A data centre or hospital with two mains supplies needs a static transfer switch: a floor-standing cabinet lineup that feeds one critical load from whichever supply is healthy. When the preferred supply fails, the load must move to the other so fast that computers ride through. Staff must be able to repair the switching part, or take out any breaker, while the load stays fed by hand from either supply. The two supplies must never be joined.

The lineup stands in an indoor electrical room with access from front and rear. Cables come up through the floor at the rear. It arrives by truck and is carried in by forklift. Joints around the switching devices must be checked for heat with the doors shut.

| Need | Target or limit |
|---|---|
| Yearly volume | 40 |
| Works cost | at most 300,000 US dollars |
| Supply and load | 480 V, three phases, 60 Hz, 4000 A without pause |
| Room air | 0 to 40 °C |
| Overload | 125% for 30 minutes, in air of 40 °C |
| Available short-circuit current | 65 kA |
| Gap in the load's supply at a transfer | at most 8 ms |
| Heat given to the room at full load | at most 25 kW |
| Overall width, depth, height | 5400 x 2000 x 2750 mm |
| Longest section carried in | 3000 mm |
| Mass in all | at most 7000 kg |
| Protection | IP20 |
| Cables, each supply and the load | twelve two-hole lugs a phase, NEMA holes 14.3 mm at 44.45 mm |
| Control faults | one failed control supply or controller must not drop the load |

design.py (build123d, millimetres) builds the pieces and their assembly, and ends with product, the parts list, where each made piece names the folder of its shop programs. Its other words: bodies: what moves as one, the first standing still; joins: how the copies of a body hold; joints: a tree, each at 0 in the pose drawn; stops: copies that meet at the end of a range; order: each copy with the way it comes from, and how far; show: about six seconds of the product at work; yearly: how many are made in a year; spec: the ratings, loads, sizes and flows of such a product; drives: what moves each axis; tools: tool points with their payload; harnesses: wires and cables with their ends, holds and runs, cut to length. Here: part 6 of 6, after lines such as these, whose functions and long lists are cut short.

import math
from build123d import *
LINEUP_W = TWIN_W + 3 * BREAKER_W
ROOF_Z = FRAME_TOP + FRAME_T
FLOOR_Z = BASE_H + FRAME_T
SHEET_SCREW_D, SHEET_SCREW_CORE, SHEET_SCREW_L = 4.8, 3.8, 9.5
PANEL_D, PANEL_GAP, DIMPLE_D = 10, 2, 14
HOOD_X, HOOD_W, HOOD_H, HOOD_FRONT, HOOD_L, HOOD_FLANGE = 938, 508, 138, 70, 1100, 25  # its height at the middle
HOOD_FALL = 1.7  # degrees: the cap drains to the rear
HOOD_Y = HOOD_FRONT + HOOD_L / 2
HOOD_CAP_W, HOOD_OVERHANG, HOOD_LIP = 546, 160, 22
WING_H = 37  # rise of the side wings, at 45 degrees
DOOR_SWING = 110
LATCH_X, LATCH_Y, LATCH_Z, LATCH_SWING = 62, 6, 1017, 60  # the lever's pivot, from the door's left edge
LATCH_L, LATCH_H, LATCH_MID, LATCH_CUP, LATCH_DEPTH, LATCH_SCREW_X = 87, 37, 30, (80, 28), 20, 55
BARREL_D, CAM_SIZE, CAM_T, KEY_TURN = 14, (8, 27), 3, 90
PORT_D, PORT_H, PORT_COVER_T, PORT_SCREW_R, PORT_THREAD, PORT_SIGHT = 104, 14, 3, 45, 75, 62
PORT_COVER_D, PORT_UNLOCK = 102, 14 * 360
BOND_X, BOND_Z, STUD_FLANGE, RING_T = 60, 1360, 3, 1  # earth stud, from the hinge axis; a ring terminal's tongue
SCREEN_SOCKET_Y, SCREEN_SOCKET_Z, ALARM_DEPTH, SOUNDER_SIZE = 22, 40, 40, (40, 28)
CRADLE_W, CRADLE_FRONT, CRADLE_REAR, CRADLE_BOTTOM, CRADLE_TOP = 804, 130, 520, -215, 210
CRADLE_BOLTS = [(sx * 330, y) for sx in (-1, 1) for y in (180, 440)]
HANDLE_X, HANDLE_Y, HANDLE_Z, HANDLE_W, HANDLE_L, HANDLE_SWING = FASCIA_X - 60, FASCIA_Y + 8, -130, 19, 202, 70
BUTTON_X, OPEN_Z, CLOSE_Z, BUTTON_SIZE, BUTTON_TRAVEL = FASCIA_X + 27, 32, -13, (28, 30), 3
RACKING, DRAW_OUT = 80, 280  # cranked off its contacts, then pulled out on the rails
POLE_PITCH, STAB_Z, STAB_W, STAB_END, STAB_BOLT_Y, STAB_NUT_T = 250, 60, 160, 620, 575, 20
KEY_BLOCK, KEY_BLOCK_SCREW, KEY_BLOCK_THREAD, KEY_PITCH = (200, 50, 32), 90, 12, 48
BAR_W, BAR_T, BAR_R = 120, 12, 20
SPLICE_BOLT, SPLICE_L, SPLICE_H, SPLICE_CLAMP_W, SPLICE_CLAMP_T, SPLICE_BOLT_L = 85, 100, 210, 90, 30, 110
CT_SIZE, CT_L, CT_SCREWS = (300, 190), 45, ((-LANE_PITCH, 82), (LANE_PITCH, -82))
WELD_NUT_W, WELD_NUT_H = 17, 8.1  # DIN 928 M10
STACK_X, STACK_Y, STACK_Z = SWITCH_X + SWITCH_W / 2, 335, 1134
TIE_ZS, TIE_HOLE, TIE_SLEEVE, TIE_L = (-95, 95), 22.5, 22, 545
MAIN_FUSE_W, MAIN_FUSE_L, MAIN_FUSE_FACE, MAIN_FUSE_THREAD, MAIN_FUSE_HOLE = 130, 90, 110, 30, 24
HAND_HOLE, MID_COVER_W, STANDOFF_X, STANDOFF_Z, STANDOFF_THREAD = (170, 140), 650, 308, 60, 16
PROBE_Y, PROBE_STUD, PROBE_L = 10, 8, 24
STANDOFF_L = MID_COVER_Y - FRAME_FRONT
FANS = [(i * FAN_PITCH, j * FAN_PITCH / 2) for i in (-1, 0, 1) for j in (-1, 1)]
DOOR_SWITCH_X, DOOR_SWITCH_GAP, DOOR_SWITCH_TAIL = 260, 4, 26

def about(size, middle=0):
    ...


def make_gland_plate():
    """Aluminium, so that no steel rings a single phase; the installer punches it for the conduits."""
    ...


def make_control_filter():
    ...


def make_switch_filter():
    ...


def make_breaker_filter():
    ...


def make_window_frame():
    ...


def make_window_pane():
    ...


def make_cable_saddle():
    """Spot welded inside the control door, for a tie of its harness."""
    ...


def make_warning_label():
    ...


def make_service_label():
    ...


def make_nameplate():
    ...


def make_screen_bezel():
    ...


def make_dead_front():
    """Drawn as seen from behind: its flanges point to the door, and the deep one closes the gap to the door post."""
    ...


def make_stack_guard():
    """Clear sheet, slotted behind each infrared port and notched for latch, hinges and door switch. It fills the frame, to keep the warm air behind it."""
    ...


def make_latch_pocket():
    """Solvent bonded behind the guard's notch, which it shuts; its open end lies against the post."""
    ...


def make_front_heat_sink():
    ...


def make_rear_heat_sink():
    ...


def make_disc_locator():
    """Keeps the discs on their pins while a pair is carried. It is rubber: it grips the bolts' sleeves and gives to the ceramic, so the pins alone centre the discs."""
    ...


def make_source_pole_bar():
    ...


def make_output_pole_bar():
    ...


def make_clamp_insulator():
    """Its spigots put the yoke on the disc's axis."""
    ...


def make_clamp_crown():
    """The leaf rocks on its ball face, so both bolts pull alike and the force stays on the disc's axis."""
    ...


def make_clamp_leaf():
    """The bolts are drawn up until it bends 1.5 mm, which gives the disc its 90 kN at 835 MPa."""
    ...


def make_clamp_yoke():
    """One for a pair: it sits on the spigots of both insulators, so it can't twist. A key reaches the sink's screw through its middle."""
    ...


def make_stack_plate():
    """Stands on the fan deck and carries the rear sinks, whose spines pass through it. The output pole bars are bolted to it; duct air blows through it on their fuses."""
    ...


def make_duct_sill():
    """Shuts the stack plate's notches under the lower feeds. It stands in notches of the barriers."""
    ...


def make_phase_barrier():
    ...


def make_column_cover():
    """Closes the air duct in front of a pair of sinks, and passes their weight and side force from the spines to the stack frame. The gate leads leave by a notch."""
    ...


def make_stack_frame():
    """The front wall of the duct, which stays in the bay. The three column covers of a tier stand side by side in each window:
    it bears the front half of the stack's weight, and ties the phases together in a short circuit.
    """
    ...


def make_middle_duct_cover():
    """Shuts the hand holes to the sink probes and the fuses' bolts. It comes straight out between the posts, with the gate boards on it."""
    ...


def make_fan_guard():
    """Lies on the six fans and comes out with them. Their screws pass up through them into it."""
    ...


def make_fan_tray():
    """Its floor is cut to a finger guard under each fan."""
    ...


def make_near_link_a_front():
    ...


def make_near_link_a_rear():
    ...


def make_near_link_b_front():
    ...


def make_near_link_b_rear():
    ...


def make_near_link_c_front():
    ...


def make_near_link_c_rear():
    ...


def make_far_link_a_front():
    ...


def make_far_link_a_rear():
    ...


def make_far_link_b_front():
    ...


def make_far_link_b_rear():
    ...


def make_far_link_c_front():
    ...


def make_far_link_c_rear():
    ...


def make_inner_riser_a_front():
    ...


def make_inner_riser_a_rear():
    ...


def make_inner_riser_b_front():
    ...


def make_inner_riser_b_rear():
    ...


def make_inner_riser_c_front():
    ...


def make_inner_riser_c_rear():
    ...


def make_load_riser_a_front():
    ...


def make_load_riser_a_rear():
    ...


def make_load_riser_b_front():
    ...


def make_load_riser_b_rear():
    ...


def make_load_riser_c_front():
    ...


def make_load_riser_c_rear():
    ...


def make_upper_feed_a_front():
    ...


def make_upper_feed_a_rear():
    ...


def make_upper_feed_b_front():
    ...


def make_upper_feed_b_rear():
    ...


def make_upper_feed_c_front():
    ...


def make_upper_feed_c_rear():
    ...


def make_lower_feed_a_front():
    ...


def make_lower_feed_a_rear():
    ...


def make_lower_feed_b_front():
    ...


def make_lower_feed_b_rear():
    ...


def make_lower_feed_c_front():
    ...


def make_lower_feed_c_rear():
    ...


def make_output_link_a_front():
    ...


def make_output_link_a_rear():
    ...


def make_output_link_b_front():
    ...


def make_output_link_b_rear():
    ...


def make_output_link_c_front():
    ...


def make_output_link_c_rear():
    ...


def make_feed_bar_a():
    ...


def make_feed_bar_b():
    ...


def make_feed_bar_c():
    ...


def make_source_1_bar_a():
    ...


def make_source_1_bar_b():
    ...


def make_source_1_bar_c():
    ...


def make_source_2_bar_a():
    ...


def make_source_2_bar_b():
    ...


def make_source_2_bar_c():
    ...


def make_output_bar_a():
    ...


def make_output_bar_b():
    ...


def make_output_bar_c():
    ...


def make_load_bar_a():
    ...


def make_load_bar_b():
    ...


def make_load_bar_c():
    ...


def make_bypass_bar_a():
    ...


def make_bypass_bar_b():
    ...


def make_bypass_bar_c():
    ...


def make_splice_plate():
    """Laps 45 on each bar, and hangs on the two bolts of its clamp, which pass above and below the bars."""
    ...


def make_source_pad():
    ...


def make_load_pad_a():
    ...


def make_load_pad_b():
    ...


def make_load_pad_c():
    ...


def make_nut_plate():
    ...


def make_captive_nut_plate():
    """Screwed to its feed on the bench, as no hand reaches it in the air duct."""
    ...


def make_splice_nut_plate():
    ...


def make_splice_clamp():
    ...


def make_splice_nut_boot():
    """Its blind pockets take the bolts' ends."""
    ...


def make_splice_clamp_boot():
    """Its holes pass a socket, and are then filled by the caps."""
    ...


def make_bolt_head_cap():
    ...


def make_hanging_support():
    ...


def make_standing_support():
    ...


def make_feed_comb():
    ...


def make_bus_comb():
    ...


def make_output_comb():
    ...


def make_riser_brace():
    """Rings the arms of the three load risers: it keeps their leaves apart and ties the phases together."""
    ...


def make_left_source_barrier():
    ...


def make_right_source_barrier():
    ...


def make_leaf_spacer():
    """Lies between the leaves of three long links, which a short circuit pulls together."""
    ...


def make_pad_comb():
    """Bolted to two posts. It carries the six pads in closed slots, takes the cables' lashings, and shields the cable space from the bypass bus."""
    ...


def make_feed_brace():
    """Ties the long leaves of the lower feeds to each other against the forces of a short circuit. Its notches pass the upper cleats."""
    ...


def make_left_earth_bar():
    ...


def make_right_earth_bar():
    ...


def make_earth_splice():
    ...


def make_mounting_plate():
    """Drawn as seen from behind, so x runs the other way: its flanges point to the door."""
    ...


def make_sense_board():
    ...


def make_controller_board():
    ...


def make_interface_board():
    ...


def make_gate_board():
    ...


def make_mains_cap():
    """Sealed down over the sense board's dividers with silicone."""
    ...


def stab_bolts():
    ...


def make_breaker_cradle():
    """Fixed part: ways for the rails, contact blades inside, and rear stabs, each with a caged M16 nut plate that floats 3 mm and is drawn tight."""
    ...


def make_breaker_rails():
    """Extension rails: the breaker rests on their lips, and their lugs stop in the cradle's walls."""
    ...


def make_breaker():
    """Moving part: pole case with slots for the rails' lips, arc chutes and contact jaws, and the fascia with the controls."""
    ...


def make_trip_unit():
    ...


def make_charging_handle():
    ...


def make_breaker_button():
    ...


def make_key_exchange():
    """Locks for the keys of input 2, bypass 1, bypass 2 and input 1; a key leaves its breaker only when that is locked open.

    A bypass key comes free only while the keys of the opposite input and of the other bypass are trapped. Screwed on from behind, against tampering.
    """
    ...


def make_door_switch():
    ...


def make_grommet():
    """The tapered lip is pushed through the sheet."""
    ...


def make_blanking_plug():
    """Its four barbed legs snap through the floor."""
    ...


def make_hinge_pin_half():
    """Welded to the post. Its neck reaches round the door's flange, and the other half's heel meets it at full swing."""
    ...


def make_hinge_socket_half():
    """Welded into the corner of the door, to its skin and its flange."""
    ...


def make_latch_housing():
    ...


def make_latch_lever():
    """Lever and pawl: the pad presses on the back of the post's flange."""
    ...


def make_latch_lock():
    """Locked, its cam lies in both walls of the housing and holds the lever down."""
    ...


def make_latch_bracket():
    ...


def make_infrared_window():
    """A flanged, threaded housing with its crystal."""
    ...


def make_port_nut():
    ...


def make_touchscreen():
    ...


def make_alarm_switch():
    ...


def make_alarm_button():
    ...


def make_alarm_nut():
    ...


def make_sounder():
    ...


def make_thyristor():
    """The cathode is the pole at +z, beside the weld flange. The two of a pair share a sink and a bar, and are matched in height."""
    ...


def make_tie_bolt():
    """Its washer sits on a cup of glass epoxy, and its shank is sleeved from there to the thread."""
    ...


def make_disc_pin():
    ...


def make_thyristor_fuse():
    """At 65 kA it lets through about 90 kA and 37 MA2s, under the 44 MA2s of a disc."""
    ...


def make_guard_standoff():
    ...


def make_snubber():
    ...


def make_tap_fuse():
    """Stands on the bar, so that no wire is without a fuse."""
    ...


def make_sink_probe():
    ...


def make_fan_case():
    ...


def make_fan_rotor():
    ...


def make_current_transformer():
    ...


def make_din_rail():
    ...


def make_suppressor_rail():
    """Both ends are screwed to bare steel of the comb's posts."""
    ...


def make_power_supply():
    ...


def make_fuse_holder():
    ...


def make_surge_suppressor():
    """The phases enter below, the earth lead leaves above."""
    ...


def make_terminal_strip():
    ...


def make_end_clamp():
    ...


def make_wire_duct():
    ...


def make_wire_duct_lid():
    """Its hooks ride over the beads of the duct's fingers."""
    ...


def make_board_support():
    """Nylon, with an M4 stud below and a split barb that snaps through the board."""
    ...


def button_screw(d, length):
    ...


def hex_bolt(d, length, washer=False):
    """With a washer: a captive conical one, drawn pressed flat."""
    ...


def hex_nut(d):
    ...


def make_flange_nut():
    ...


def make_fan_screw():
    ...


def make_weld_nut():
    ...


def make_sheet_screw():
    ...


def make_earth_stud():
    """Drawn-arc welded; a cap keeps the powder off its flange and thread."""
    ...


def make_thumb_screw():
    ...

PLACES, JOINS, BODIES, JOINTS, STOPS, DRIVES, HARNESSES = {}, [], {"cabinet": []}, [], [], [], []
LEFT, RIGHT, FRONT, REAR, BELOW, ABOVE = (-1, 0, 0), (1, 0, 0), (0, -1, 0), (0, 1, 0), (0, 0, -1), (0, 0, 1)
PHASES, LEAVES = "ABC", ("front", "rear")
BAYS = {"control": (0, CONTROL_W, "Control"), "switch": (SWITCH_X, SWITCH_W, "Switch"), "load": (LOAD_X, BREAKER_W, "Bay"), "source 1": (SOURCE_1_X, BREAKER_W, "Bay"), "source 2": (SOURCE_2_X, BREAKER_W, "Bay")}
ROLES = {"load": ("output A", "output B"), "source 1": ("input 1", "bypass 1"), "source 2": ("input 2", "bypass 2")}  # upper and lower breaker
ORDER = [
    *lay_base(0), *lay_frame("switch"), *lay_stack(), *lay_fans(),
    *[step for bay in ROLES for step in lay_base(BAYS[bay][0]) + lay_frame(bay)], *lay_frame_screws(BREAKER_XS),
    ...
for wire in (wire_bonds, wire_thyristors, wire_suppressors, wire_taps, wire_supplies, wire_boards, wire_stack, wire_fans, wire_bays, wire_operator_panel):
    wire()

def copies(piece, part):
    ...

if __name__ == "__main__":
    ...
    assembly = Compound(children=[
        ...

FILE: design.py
        *copies("Cable saddle", make_cable_saddle()),  # Cable saddle
        *copies("Dead front", make_dead_front()),  # Dead front
        *copies("Window frame", make_window_frame()),  # Window frame
        *copies("Fan tray", make_fan_tray()),  # Fan tray
        *copies("Fan guard", make_fan_guard()),  # Fan guard
        *copies("Mounting plate", make_mounting_plate()),  # Mounting plate
        *copies("Gland plate", make_gland_plate()),  # Gland plate
        *copies("Nameplate", make_nameplate()),  # Nameplate
        *copies("Window pane", make_window_pane()),  # Window pane
        *copies("Stack guard", make_stack_guard()),  # Stack guard
        *copies("Latch pocket", make_latch_pocket()),  # Latch pocket
        *copies("Warning label", make_warning_label()),  # Warning label
        *copies("Service label", make_service_label()),  # Service label
        *copies("Screen bezel", make_screen_bezel()),  # Screen bezel
        *copies("Control filter", make_control_filter()),  # Control filter
        *copies("Switch filter", make_switch_filter()),  # Switch filter
        *copies("Breaker filter", make_breaker_filter()),  # Breaker filter
        *copies("Front heat sink", make_front_heat_sink()),  # Front heat sink
        *copies("Rear heat sink", make_rear_heat_sink()),  # Rear heat sink
        *copies("Disc locator", make_disc_locator()),  # Disc locator
        *copies("Clamp insulator", make_clamp_insulator()),  # Clamp insulator
        *copies("Clamp crown", make_clamp_crown()),  # Clamp crown
        *copies("Clamp leaf", make_clamp_leaf()),  # Clamp leaf
        *copies("Clamp yoke", make_clamp_yoke()),  # Clamp yoke
        *copies("Stack plate", make_stack_plate()),  # Stack plate
        *copies("Stack frame", make_stack_frame()),  # Stack frame
        *copies("Duct sill", make_duct_sill()),  # Duct sill
        *copies("Phase barrier", make_phase_barrier()),  # Phase barrier
        *copies("Column cover", make_column_cover()),  # Column cover
        *copies("Middle duct cover", make_middle_duct_cover()),  # Middle duct cover

        *copies("Hanging support", make_hanging_support()),  # Hanging support
        *copies("Standing support", make_standing_support()),  # Standing support
        *copies("Feed comb", make_feed_comb()),  # Feed comb
        *copies("Bus comb", make_bus_comb()),  # Bus comb
        *copies("Output comb", make_output_comb()),  # Output comb
        *copies("Riser brace", make_riser_brace()),  # Riser brace
        *copies("Left source barrier", make_left_source_barrier()),  # Left source barrier
        *copies("Right source barrier", make_right_source_barrier()),  # Right source barrier
        *copies("Leaf spacer", make_leaf_spacer()),  # Leaf spacer
        *copies("Pad comb", make_pad_comb()),  # Pad comb
        *copies("Feed brace", make_feed_brace()),  # Feed brace
        *copies("Source pole bar", make_source_pole_bar()),  # Source pole bar
        *copies("Output pole bar", make_output_pole_bar()),  # Output pole bar
        *copies("Splice plate", make_splice_plate()),  # Splice plate
        *copies("Source pad", make_source_pad()),  # Source pad
        *copies("Load pad A", make_load_pad_a()),  # Load pad A
        *copies("Load pad B", make_load_pad_b()),  # Load pad B
        *copies("Load pad C", make_load_pad_c()),  # Load pad C
        *copies("Left earth bar", make_left_earth_bar()),  # Left earth bar
        *copies("Right earth bar", make_right_earth_bar()),  # Right earth bar
        *copies("Earth splice", make_earth_splice()),  # Earth splice
        *copies("Near link A front", make_near_link_a_front()),  # Near link A front
        *copies("Near link A rear", make_near_link_a_rear()),  # Near link A rear
        *copies("Near link B front", make_near_link_b_front()),  # Near link B front
        *copies("Near link B rear", make_near_link_b_rear()),  # Near link B rear
        *copies("Near link C front", make_near_link_c_front()),  # Near link C front
        *copies("Near link C rear", make_near_link_c_rear()),  # Near link C rear
        *copies("Far link A front", make_far_link_a_front()),  # Far link A front
        *copies("Far link A rear", make_far_link_a_rear()),  # Far link A rear
        *copies("Far link B front", make_far_link_b_front()),  # Far link B front
        *copies("Far link B rear", make_far_link_b_rear()),  # Far link B rear
        *copies("Far link C front", make_far_link_c_front()),  # Far link C front
        *copies("Far link C rear", make_far_link_c_rear()),  # Far link C rear
        *copies("Inner riser A front", make_inner_riser_a_front()),  # Inner riser A front
        *copies("Inner riser A rear", make_inner_riser_a_rear()),  # Inner riser A rear
        *copies("Inner riser B front", make_inner_riser_b_front()),  # Inner riser B front
        *copies("Inner riser B rear", make_inner_riser_b_rear()),  # Inner riser B rear
        *copies("Inner riser C front", make_inner_riser_c_front()),  # Inner riser C front
        *copies("Inner riser C rear", make_inner_riser_c_rear()),  # Inner riser C rear
        *copies("Load riser A front", make_load_riser_a_front()),  # Load riser A front
        *copies("Load riser A rear", make_load_riser_a_rear()),  # Load riser A rear
        *copies("Load riser B front", make_load_riser_b_front()),  # Load riser B front
        *copies("Load riser B rear", make_load_riser_b_rear()),  # Load riser B rear
        *copies("Load riser C front", make_load_riser_c_front()),  # Load riser C front
        *copies("Load riser C rear", make_load_riser_c_rear()),  # Load riser C rear
        *copies("Upper feed A front", make_upper_feed_a_front()),  # Upper feed A front
        *copies("Upper feed A rear", make_upper_feed_a_rear()),  # Upper feed A rear
        *copies("Upper feed B front", make_upper_feed_b_front()),  # Upper feed B front
        *copies("Upper feed B rear", make_upper_feed_b_rear()),  # Upper feed B rear
        *copies("Upper feed C front", make_upper_feed_c_front()),  # Upper feed C front
        *copies("Upper feed C rear", make_upper_feed_c_rear()),  # Upper feed C rear
        *copies("Lower feed A front", make_lower_feed_a_front()),  # Lower feed A front
        *copies("Lower feed A rear", make_lower_feed_a_rear()),  # Lower feed A rear
        *copies("Lower feed B front", make_lower_feed_b_front()),  # Lower feed B front
        *copies("Lower feed B rear", make_lower_feed_b_rear()),  # Lower feed B rear
        *copies("Lower feed C front", make_lower_feed_c_front()),  # Lower feed C front
        *copies("Lower feed C rear", make_lower_feed_c_rear()),  # Lower feed C rear
        *copies("Output link A front", make_output_link_a_front()),  # Output link A front
        *copies("Output link A rear", make_output_link_a_rear()),  # Output link A rear
        *copies("Output link B front", make_output_link_b_front()),  # Output link B front
        *copies("Output link B rear", make_output_link_b_rear()),  # Output link B rear
        *copies("Output link C front", make_output_link_c_front()),  # Output link C front
        *copies("Output link C rear", make_output_link_c_rear()),  # Output link C rear
        *copies("Feed bar A", make_feed_bar_a()),  # Feed bar A
        *copies("Feed bar B", make_feed_bar_b()),  # Feed bar B
        *copies("Feed bar C", make_feed_bar_c()),  # Feed bar C
        *copies("Source 1 bar A", make_source_1_bar_a()),  # Source 1 bar A
        *copies("Source 1 bar B", make_source_1_bar_b()),  # Source 1 bar B
        *copies("Source 1 bar C", make_source_1_bar_c()),  # Source 1 bar C
        *copies("Source 2 bar A", make_source_2_bar_a()),  # Source 2 bar A
        *copies("Source 2 bar B", make_source_2_bar_b()),  # Source 2 bar B
        *copies("Source 2 bar C", make_source_2_bar_c()),  # Source 2 bar C
        *copies("Output bar A", make_output_bar_a()),  # Output bar A
        *copies("Output bar B", make_output_bar_b()),  # Output bar B
        *copies("Output bar C", make_output_bar_c()),  # Output bar C
        *copies("Load bar A", make_load_bar_a()),  # Load bar A
        *copies("Load bar B", make_load_bar_b()),  # Load bar B
        *copies("Load bar C", make_load_bar_c()),  # Load bar C
        *copies("Bypass bar A", make_bypass_bar_a()),  # Bypass bar A
        *copies("Bypass bar B", make_bypass_bar_b()),  # Bypass bar B
        *copies("Bypass bar C", make_bypass_bar_c()),  # Bypass bar C
        *copies("Nut plate", make_nut_plate()),  # Nut plate
        *copies("Captive nut plate", make_captive_nut_plate()),  # Captive nut plate
        *copies("Splice nut plate", make_splice_nut_plate()),  # Splice nut plate
        *copies("Splice clamp", make_splice_clamp()),  # Splice clamp
        *copies("Splice nut boot", make_splice_nut_boot()),  # Splice nut boot
        *copies("Splice clamp boot", make_splice_clamp_boot()),  # Splice clamp boot
        *copies("Bolt head cap", make_bolt_head_cap()),  # Bolt head cap
        *copies("Sense board", make_sense_board()),  # Sense board
        *copies("Controller board", make_controller_board()),  # Controller board
        *copies("Interface board", make_interface_board()),  # Interface board
        *copies("Gate board", make_gate_board()),  # Gate board
        *copies("Source 2 gate board", make_gate_board()),  # Source 2 gate board
        *copies("Mains cap", make_mains_cap()),  # Mains cap
        *copies("Breaker cradle", make_breaker_cradle()),  # Breaker cradle
        *copies("Breaker rails", make_breaker_rails()),  # Breaker rails
        *copies("Breaker", make_breaker()),  # Breaker
        *copies("Trip unit", make_trip_unit()),  # Trip unit
        *copies("Charging handle", make_charging_handle()),  # Charging handle
        *copies("Open button", make_breaker_button()),  # Open button
        *copies("Close button", make_breaker_button()),  # Close button
        *copies("Key exchange", make_key_exchange()),  # Key exchange
        *copies("Door switch", make_door_switch()),  # Door switch
        *copies("Grommet", make_grommet()),  # Grommet
        *copies("Blanking plug", make_blanking_plug()),  # Blanking plug
        *copies("Hinge pin half", make_hinge_pin_half()),  # Hinge pin half
        *copies("Hinge socket half", make_hinge_socket_half()),  # Hinge socket half
        *copies("Latch housing", make_latch_housing()),  # Latch housing
        *copies("Latch lever", make_latch_lever()),  # Latch lever
        *copies("Latch lock", make_latch_lock()),  # Latch lock
        *copies("Latch bracket", make_latch_bracket()),  # Latch bracket
        *copies("Infrared window", make_infrared_window()),  # Infrared window
        *copies("Port nut", make_port_nut()),  # Port nut
        *copies("Touchscreen", make_touchscreen()),  # Touchscreen
        *copies("Alarm switch", make_alarm_switch()),  # Alarm switch
        *copies("Alarm button", make_alarm_button()),  # Alarm button
        *copies("Alarm nut", make_alarm_nut()),  # Alarm nut
        *copies("Sounder", make_sounder()),  # Sounder
        *copies("Thyristor", make_thyristor()),  # Thyristor
        *copies("Tie bolt", make_tie_bolt()),  # Tie bolt
        *copies("Disc pin", make_disc_pin()),  # Disc pin
        *copies("Thyristor fuse", make_thyristor_fuse()),  # Thyristor fuse
        *copies("Guard standoff", make_guard_standoff()),  # Guard standoff
        *copies("Snubber", make_snubber()),  # Snubber
        *copies("Tap fuse", make_tap_fuse()),  # Tap fuse
        *copies("Sink probe", make_sink_probe()),  # Sink probe
        *copies("Fan case", make_fan_case()),  # Fan case
        *copies("Fan rotor", make_fan_rotor()),  # Fan rotor
        *copies("Current transformer", make_current_transformer()),  # Current transformer
        *copies("DIN rail", make_din_rail()),  # DIN rail
        *copies("Suppressor rail", make_suppressor_rail()),  # Suppressor rail
        *copies("Power supply", make_power_supply()),  # Power supply
        *copies("Fuse holder", make_fuse_holder()),  # Fuse holder
        *copies("Surge suppressor", make_surge_suppressor()),  # Surge suppressor
        *copies("Terminal strip", make_terminal_strip()),  # Terminal strip
        *copies("End clamp", make_end_clamp()),  # End clamp
        *copies("Wire duct", make_wire_duct()),  # Wire duct
        *copies("Wire duct lid", make_wire_duct_lid()),  # Wire duct lid
        *copies("Board support", make_board_support()),  # Board support
        *copies("Bus bolt", hex_bolt(16, 65, washer=True)),  # Bus bolt
        *copies("Stab bolt", hex_bolt(16, 55, washer=True)),  # Stab bolt
        *copies("Splice bolt", hex_bolt(16, SPLICE_BOLT_L, washer=True)),  # Splice bolt
        *copies("Fuse bolt", hex_bolt(20, 50, washer=True)),  # Fuse bolt
        *copies("Laminate bolt", hex_bolt(8, 30, washer=True)),  # Laminate bolt
        *copies("Thumb screw", make_thumb_screw()),  # Thumb screw
        *copies("Base screw", button_screw(8, 12)),  # Base screw
        *copies("Panel screw", button_screw(6, 12)),  # Panel screw
        *copies("Plate screw", button_screw(6, 20)),  # Plate screw
        *copies("Keeper screw", button_screw(6, 25)),  # Keeper screw
        *copies("Fan screw", make_fan_screw()),  # Fan screw
        *copies("Sensor screw", button_screw(6, 40)),  # Sensor screw
        *copies("Cover screw", button_screw(5, 10)),  # Cover screw
        *copies("Hood screw", button_screw(5, 16)),  # Hood screw
        *copies("Small screw", button_screw(4, 10)),  # Small screw
        *copies("Screen screw", button_screw(4, 8)),  # Screen screw
        *copies("Guard screw", hex_bolt(6, 16, washer=True)),  # Guard screw
        *copies("Bond screw", button_screw(6, 12)),  # Bond screw
        *copies("Lug screw", button_screw(6, 12)),  # Lug screw
        *copies("Pad screw", button_screw(6, 12)),  # Pad screw
        *copies("Sink screw", button_screw(8, 40)),  # Sink screw
        *copies("Window screw", button_screw(5, 8)),  # Window screw
        *copies("Sheet screw", make_sheet_screw()),  # Sheet screw
        *copies("Insulating screw", button_screw(6, 12)),  # Insulating screw
        *copies("Frame bolt", hex_bolt(10, 25)),  # Frame bolt
        *copies("Earth bolt", hex_bolt(10, 35, washer=True)),  # Earth bolt
        *copies("Earth splice nut", make_flange_nut()),  # Earth splice nut
        *copies("Weld nut", make_weld_nut()),  # Weld nut
        *copies("Earth stud", make_earth_stud()),  # Earth stud
        *copies("Earth nut", hex_nut(6)),  # Earth nut
    ])


def made(material, finish, *pieces):
    return {piece: {"folder": piece.lower().replace(" ", "_"), "material": material, "finish": finish} for piece in pieces}


def unit(name, material, finish, grams, **more):
    return {"bought": name, "material": material, "finish": finish, "grams": grams, **more}


def thread(male, d, pitch, start, end):
    return {"male": male, "d": d, "pitch": pitch, "from": start, "to": end}


GREY, BLACK, STEEL, ZINC = "#3e3e3e paint", "#262626 paint", "mild steel S235", "zinc steel"
BREAKER = "draw-out air circuit breaker, 3 poles, 4000 A, 480 V, 100 kA, with cradle, extension rails, trip unit, auxiliary contact, continuously rated 48 V shunt trip and key lock"
LATCH = "flush lever compression latch 87 x 37 with key lock"
FAN = "axial fan 172 x 51 with outer-rotor DC motor, 48 V 170 W, 7000 rpm, ball bearings, with tacho"
ALARM = "lit push button switch, 22 mm, 48 V, red"
ISOLATORS = ("input 1", *ROLES["load"])

# Supplies. Source 1 and source 2: 480 V, 3 phases, 4000 A, on the source pads; the load leaves by the load pads.
# The static path has a semiconductor fuse in each phase; the bypasses have their breakers.
# Each source and the load: a surge suppressor on the pads ("suppressor lead"); three 15 A tap fuses and three 6 A fuses ("bus taps"), then a 48 V 31 A supply
# and the sense board's dividers ("supply inputs"). The supplies share the terminal strip's comb through their diodes; any one carries all 25 A.
# Behind its 5 A fuses: six fans of 3.5 A ("fan feed", "fan drawer") and the four boards of the mounting plate, 2.5 A ("control bus").
# Behind a 1 A fuse each: six gate boards of 0.25 A ("stack signals"), each of which fires two thyristors ("gate leads").
# Behind a time-delay 4 A fuse each: the shunt trip of one input and that of the other source's bypass ("control bus", "left bays", "right bays").
# Behind the interface board's 3 A fuse: door switches and the other breaker contacts ("left bays", "right bays"), touchscreen and alarm button ("operator panel").
product = {
    "name": "Static transfer switch, 4000 A",
    "yearly": 40,
    "pieces": {
        **made(STEEL, BLACK, "Twin front rail", "Twin rear rail", "Bay front rail", "Bay rear rail", "Base cross member", "Base end member", "Base strut", "Base tie"),
        **made("structural steel S355", BLACK, "Fork lintel"),
        **made("stainless steel 304", "stainless steel", "Earth pad"),
        **made(STEEL, GREY, "Control floor", "Switch floor", "Bay floor", "Post", "Door post", "Control cross rail", "Switch cross rail", "Bay cross rail", "Side rail", "Hanger rail",
               "Bypass pedestal", "Output pedestal", "Brace stand", "Cradle shelf", "Comb cleat", "Comb post", "Control roof", "Switch roof", "Bay roof", "Stack cheek", "Fan deck", "Wire trunk"),
        **made("steel DC01", GREY, "Control partition", "Bay barrier", "Source bay barrier", "Fan guide", "Roof cap", "Lower side panel", "Upper side panel", "Control rear panel", "Switch rear panel", "Bay rear panel",
               "Filler strip", "Hood wall", "Left hood wall", "Hood bar", "Hood cap", "Control door", "Switch door", "Breaker door", "Control filter pocket", "Switch filter pocket", "Breaker filter pocket",
               "Port cover", "Fan hatch", "Air baffle", "Cable saddle", "Dead front", "Floor filter pocket", "Access cover"),
        **made("steel DC01", "#303030 paint", "Window frame"),
        **made("galvanised steel DX51D", ZINC, "Fan tray", "Fan guard", "Mounting plate"),
        **made("aluminium 5052-H32", "aluminium", "Gland plate", "Nameplate"),
        **made("PC", "smoked clear", "Window pane"),
        **made("PC", "clear", "Stack guard", "Latch pocket"),
        **made("PC V0", "clear", "Mains cap"),
        **made("PET", "#dcc4b8 plastic", "Warning label"),
        **made("PET", "#f0e6de plastic", "Service label"),
        **made("ABS V0", "#ebe5e6 plastic", "Screen bezel"),
        **made("foam", "#202020 foam", "Control filter", "Switch filter", "Breaker filter", "Floor filter"),
        **made("aluminium 6063-T6", "aluminium", "Front heat sink", "Rear heat sink"),
        **made("G10 laminate", "#9aa86a plastic", "Clamp insulator"),
        **made("alloy steel 42CrMo4", "blackened steel", "Clamp leaf", "Clamp yoke", "Clamp crown"),
        **made("stainless steel 304", "stainless steel", "Splice nut plate", "Splice clamp"),
        **made("GPO-3 laminate", "#a8352a plastic", "Stack plate", "Duct sill", "Phase barrier", "Column cover", "Middle duct cover", "Stack frame", "Hanging support", "Standing support", "Pad comb", "Feed brace",
               "Feed comb", "Bus comb", "Output comb", "Leaf spacer", "Riser brace", "Left source barrier", "Right source barrier"),
        **made("silicone", "#a8352a rubber", "Disc locator", "Splice nut boot", "Splice clamp boot", "Bolt head cap"),
        **made("copper ETP", "copper", "Source pole bar", "Output pole bar", "Splice plate", "Left earth bar", "Right earth bar", "Earth splice"),
        **made("copper ETP", "#9c4a2a paint", "Source pad", *[f"Load pad {phase}" for phase in PHASES],
               *[f"{kind} {phase} {leaf}" for kind in ("Near link", "Far link", "Inner riser", "Load riser", "Upper feed", "Lower feed", "Output link") for phase in PHASES for leaf in LEAVES],
               *[f"{kind} bar {phase}" for kind in ("Feed", "Source 1", "Source 2", "Output", "Load", "Bypass") for phase in PHASES]),
        **made("steel C45", ZINC, "Nut plate", "Captive nut plate"),
        **made("FR4", "green plastic", "Sense board", "Controller board", "Interface board", "Gate board", "Source 2 gate board"),
        "Breaker cradle": unit(BREAKER, STEEL, ZINC, 78000, threads=[thread(False, 10, 1.5, (x, y, CRADLE_BOTTOM), (x, y, CRADLE_BOTTOM + 24)) for x, y in CRADLE_BOLTS] + [
            thread(False, 16, 2, (x, y, side * (STAB_Z - 1.5 * BAR_T)), (x, y, side * (STAB_Z - 1.5 * BAR_T - STAB_NUT_T))) for side in (-1, 1) for x, y in stab_bolts()]),
        "Breaker rails": unit(BREAKER, STEEL, ZINC, 7000),
        "Breaker": unit(BREAKER, "BMC", "#333332 plastic", 120000),
        "Trip unit": unit(BREAKER, "PC", "#594d48 plastic", 600),
        "Charging handle": unit(BREAKER, "PA6-GF30", "#1c1c1c plastic", 120),
        "Open button": unit(BREAKER, "PC", "#c8403a plastic", 8),
        "Close button": unit(BREAKER, "PC", "#2f8a55 plastic", 8),
        "Key exchange": unit("trapped-key exchange block, four locks: two input keys, two bypass keys", "brass C360", "brass", 2400, threads=[thread(False, 5, 0.8, (x, 0, 0), (x, 0, KEY_BLOCK_THREAD)) for x in about(2 * KEY_BLOCK_SCREW)]),
        "Door switch": unit("inductive proximity switch M12 x 1 with collar, 8 mm range, two wires, 10 to 65 V, with lead", "brass C360", "chrome", 35, threads=[thread(True, 12, 1, (0, 0, 0), (0, 0, -DOOR_SWITCH_TAIL))]),
        "Grommet": unit("rubber grommet for a 40 mm hole, bore 32", "rubber EPDM", "black rubber", 7),
        "Blanking plug": unit("snap-in blanking plug for a 40 mm hole", "PA6 V0", "black plastic", 4),
        "Hinge pin half": unit("weld-on concealed lift-off hinge, 110 degrees, half with 8 mm pin", STEEL, GREY, 165),
        "Hinge socket half": unit("weld-on concealed lift-off hinge, 110 degrees, half with socket", STEEL, GREY, 190),
        "Latch housing": unit(LATCH, "zinc", "#30302e paint", 90, threads=[thread(False, 5, 0.8, (LATCH_SCREW_X, LATCH_DEPTH, 0), (LATCH_SCREW_X, 11, 0))]),
        "Latch lever": unit(LATCH, "zinc", "#353533 paint", 110),
        "Latch lock": unit(LATCH, "zinc", "chrome", 15),
        "Latch bracket": unit("mounting bracket of the lever latch", STEEL, ZINC, 20),
        "Infrared window": unit("infrared inspection window, calcium fluoride crystal 62 mm, M75 x 1.5", "aluminium 6061-T6", "#5a5a5a paint", 280, threads=[
            thread(True, PORT_THREAD, 1.5, (0, 0, 0), (0, 0, -12)), *[thread(False, 5, 0.8, (x, 0, PORT_H), (x, 0, 3)) for x in about(2 * PORT_SCREW_R)]]),
        "Port nut": unit("lock nut M75 x 1.5", STEEL, ZINC, 110, threads=[thread(False, PORT_THREAD, 1.5, (0, 0, 0), (0, 0, 8))]),
        "Touchscreen": unit("15 inch open-frame touchscreen computer, 48 V 30 W", "glass", "#d5d9e2 plastic", 3000),
        "Alarm switch": unit(ALARM, "PA6", "black plastic", 20, threads=[thread(True, 22, 1, (0, 0, 0), (0, 0, -ALARM_DEPTH))]),
        "Alarm button": unit(ALARM, "PC", "#d42a35 plastic", 5),
        "Alarm nut": unit("panel nut M22 x 1", "PA6", "black plastic", 2, threads=[thread(False, 22, 1, (0, 0, 0), (0, 0, 5))]),
        "Sounder": unit("loudspeaker 40 x 28, 8 ohm 2 W, self-adhesive rim", "ABS", "black plastic", 12),
        "Thyristor": unit("disc thyristor, pole 100 x 26, 1800 V, 5000 A mean, surge 94 kA and 44 MA2s, 90 kN, 2000 W when conducting, with gate and cathode leads", "copper", "#e8e4da plastic", 2600),
        "Tie bolt": unit("insulated clamp bolt M16 x 545, 10.9, with washer and insulating cup", "alloy steel 42CrMo4", ZINC, 920, threads=[thread(True, 16, 2, (0, 0, 52 - TIE_L), (0, 0, -TIE_L))]),
        "Disc pin": unit("slotted spring pin ISO 8752 3 x 8", "spring steel", "steel", 0.3),
        "Thyristor fuse": unit("square-body semiconductor fuse, flush ends M20, 5500 A 690 V 200 kA, clears with 37 MA2s at 480 V, 300 W at 4000 A", "copper", "#e8e4da plastic", 5600,
                               threads=[thread(False, 20, 2.5, (0, y, 0), (0, abs(y - MAIN_FUSE_THREAD), 0)) for y in (0, MAIN_FUSE_L)]),
        "Guard standoff": unit("insulating hexagon standoff 13 x 104, M6 stud and socket", "PA6-GF30", "black plastic", 22,
                               threads=[thread(True, 6, 1, (0, 0, 0), (0, 0, -STANDOFF_THREAD)), thread(False, 6, 1, (0, 0, STANDOFF_L), (0, 0, STANDOFF_L - STANDOFF_THREAD))]),
        "Snubber": unit("potted RC snubber, 1 uF 10 ohm, 1200 V, 20 W", "PBT-GF30 V0", "#3d5f9a plastic", 350),
        "Tap fuse": unit("busbar fuse holder with M6 stud and tab 6.3, with class CC fuse 15 A 600 V 200 kA", "PA6 V0", "black plastic", 45, threads=[thread(True, 6, 1, (0, 0, 0), (0, 0, -10))]),
        "Sink probe": unit("screw-in NTC thermistor 10k, M5, in an alumina sleeve for 8 kV impulse, with leads", "brass C360", "brass", 9, threads=[thread(True, 5, 0.8, (0, 0, 0), (0, 0, -PROBE_STUD))]),
        "Fan case": unit(FAN, "aluminium A380", "black paint", 620),
        "Fan rotor": unit(FAN, "PA6-GF30", "black plastic", 260),
        "Current transformer": unit("three-phase window current transformer 4000:1 A, windows 123 x 39 at 105, with leads", "PC V0", "black plastic", 5400,
                                    threads=[thread(False, 6, 1, (0, y, z), (-12, y, z)) for y, z in CT_SCREWS]),
        "Suppressor rail": unit("DIN rail 35 x 15 x 944", STEEL, ZINC, 670),
        "DIN rail": unit("DIN rail 35 x 7.5 x 368", STEEL, ZINC, 130),
        "Power supply": unit("DIN rail power supply, 3 x 480 V to 48 V 1500 W, 20 ms hold-up, with redundancy diode", "aluminium 5052-H32", "aluminium", 2400),
        "Fuse holder": unit("DIN rail fuse holder, 3 poles, with 10 x 38 fuses 6 A 600 V 200 kA", "PA6 V0", "light grey plastic", 190),
        "Surge suppressor": unit("DIN rail surge suppressor, UL type 1, 3 poles, 480 V, 40 kA, with fused plug-in cartridges, an earth terminal and an earthing foot", "PA6 V0", "light grey plastic", 380),
        "Terminal strip": unit("DIN rail terminal strip, 56 ways, 4 mm2: 8 earth terminals, jumper combs for 48 V and its earthed return, ten 5 A, two time-delay 4 A and six 1 A fuse terminals", "PA6 V0", "grey plastic", 530),
        "End clamp": unit("screw end clamp for a 35 mm top-hat rail, 8 wide", "PA6 V0", "grey plastic", 9),
        "Wire duct": unit("slotted wiring duct 40 x 80 x 1300", "PVC", "grey plastic", 400),
        "Wire duct lid": unit("snap-on lid of the wiring duct, 40 x 1300", "PVC", "grey plastic", 140),
        "Board support": unit("snap-top nylon board support 10 mm, M4 stud", "PA6", "white plastic", 1, threads=[thread(True, 4, 0.7, (0, 0, 0), (0, 0, -5))]),
        "Bus bolt": unit("hexagon bolt M16 x 65, 8.8, with captive conical washer DIN 6796", "bolt steel 23MnB4", ZINC, 165, threads=[thread(True, 16, 2, (0, 0, 0), (0, 0, -65))]),
        "Stab bolt": unit("hexagon bolt M16 x 55, 8.8, with captive conical washer DIN 6796", "bolt steel 23MnB4", ZINC, 150, threads=[thread(True, 16, 2, (0, 0, 0), (0, 0, -55))]),
        "Splice bolt": unit("hexagon bolt M16 x 110, A4-80, waxed against galling, with captive conical washer DIN 6796", "stainless steel 316", "stainless steel", 235, threads=[thread(True, 16, 2, (0, 0, 0), (0, 0, -SPLICE_BOLT_L))]),
        "Fuse bolt": unit("hexagon bolt M20 x 50, 8.8, with captive conical washer DIN 6796", "bolt steel 23MnB4", ZINC, 230, threads=[thread(True, 20, 2.5, (0, 0, 0), (0, 0, -50))]),
        "Laminate bolt": unit("hexagon bolt M8 x 30, 8.8, with captive conical washer DIN 6796", "bolt steel 23MnB4", ZINC, 19, threads=[thread(True, 8, 1.25, (0, 0, 0), (0, 0, -30))]),
        "Thumb screw": unit("flat knurled thumb screw M6 x 10, head 30", STEEL, ZINC, 45, threads=[thread(True, 6, 1, (0, 0, 0), (0, 0, -10))]),
        # Screws in steel sheet engage 2.5 to 4.5 tapped turns, under one diameter; press nuts are left out
        "Base screw": {"bought": "ISO7380 M8x12", "finish": ZINC},
        "Panel screw": {"bought": "ISO7380 M6x12", "finish": ZINC},
        "Plate screw": {"bought": "ISO7380 M6x20", "finish": ZINC},
        "Keeper screw": {"bought": "ISO7380 M6x25", "finish": ZINC},
        "Fan screw": {"bought": "ISO4762 M4x60", "finish": ZINC},  # with thread locker
        "Sensor screw": {"bought": "ISO7380 M6x40", "finish": ZINC},
        "Cover screw": {"bought": "ISO7380 M5x10", "finish": ZINC},  # with thread locker where a port cover turns on it
        "Hood screw": {"bought": "ISO7380 M5x16", "finish": ZINC},
        "Small screw": {"bought": "ISO7380 M4x10", "finish": ZINC},
        "Screen screw": {"bought": "ISO7380 M4x8", "finish": ZINC},
        "Guard screw": unit("hexagon screw M6 x 16 with captive wide washer 18", "bolt steel 23MnB4", ZINC, 8, threads=[thread(True, 6, 1, (0, 0, 0), (0, 0, -16))]),
        "Bond screw": {"bought": "ISO7380 M6x12", "finish": ZINC},
        "Lug screw": {"bought": "ISO7380 M6x12", "finish": ZINC},
        "Pad screw": {"bought": "ISO7380 M6x12", "finish": ZINC},
        "Sink screw": {"bought": "ISO7380 M8x40", "finish": ZINC},
        "Window screw": {"bought": "ISO7380 M5x8", "finish": ZINC},
        "Sheet screw": unit("hexagon washer head tapping screw ST4.8 x 9.5", STEEL, ZINC, 3, threads=[thread(True, SHEET_SCREW_D, -1.6, (0, 0, 0), (0, 0, -SHEET_SCREW_L))]),
        "Insulating screw": unit("glass-filled nylon button screw M6 x 12", "PA6-GF30", "white plastic", 1, threads=[thread(True, 6, 1, (0, 0, 0), (0, 0, -12))]),
        "Frame bolt": {"bought": "ISO4017 M10x25"},
        "Earth bolt": unit("hexagon bolt M10 x 35, 8.8, with captive conical washer DIN 6796", "bolt steel 23MnB4", ZINC, 36, threads=[thread(True, 10, 1.5, (0, 0, 0), (0, 0, -35))]),
        "Earth splice nut": unit("hexagon flange nut DIN 6923 M10", "bolt steel 23MnB4", ZINC, 12, threads=[thread(False, 10, 1.5, (0, 0, 0), (0, 0, 10))]),
        "Weld nut": unit("square weld nut DIN 928 M10, unplated", STEEL, GREY, 14, threads=[thread(False, 10, 1.5, (0, 0, 0), (0, 0, WELD_NUT_H))]),
        "Earth stud": unit("earthing weld stud M6 x 12 with flange 14", STEEL, "steel", 6, threads=[thread(True, 6, 1, (0, 0, STUD_FLANGE), (0, 0, STUD_FLANGE + 12))]),
        "Earth nut": {"bought": "ISO4032 M6"},
    },
    "bodies": BODIES,
    "joins": JOINS,
    "joints": JOINTS,
    "stops": STOPS,
    "drives": DRIVES,
    "harnesses": HARNESSES,
    "order": ORDER,
    "show": [
        {"move": {"port screw 5": PORT_UNLOCK} | {f"{bay} lock": KEY_TURN for bay in BAYS}, "seconds": 0.3},
        {"move": {"port 5": 90} | {f"{bay} latch": LATCH_SWING for bay in BAYS}, "seconds": 0.4},
        {"move": {f"{bay} door": DOOR_SWING for bay in BAYS}, "seconds": 1.4},
        {"move": {f"fan {k + 1}": 1440 for k in range(len(FANS))}, "seconds": 1.2, "steady": True},
        {"move": {"input 2 open": BUTTON_TRAVEL, "bypass 1 charge": HANDLE_SWING}, "seconds": 0.5},
        {"move": {"input 2 open": 0, "bypass 1 charge": 0, "bypass 1 close": BUTTON_TRAVEL}, "seconds": 0.5},
        {"move": {"bypass 1 close": 0} | {f"{role} open": BUTTON_TRAVEL for role in ISOLATORS}, "seconds": 0.3},
        {"move": {"alarm reset": BUTTON_TRAVEL} | {f"{role} open": 0 for role in ISOLATORS}, "seconds": 0.2},
        {"move": {"alarm reset": 0, "input 1 racking": RACKING}, "seconds": 0.5},
        {"move": {"input 1 draw-out": DRAW_OUT}, "seconds": 0.8},
    ],
    "spec": {
        "volts": 480, "amps": 4000, "hz": 60, "ka": 65, "bil_kv": 6, "watts_lost": 20000, "cooling": "AF", "ip": "IP20",
        "grams": 5500000,
        "size": [LINEUP_W + 2 * PANEL_D, None, round(ROOF_Z + HOOD_H + WING_H + (HOOD_L / 2 + HOOD_OVERHANG) * math.sin(math.radians(HOOD_FALL)))],
        "mates": [["Source pad-1", "NEMA pad 4"], ["Load pad A-1", "NEMA pad 4"], ["DIN rail-1", "DIN rail"], ["Screen bezel-1", "22 mm hole"],
                  ["Left earth bar-1", "NEMA pad 2"], ["Fuse holder-1", "DIN foot"], ["Alarm switch-1", "22 mm device"], ["Control floor-1", "gland hole M40"]],
        "swap": {"pull": FRONT, "grip": "Breaker-1", "release": "racking crank", "live": False, "tools": True},
        "flows": [{"of": "air", "bar": 0.004, "in": [STACK_X, STACK_Y, FLOOR_Z + 20], "out": [HOOD_X, HOOD_Y, ROOF_Z + HOOD_H / 2], "bore": 7}],
    },
}
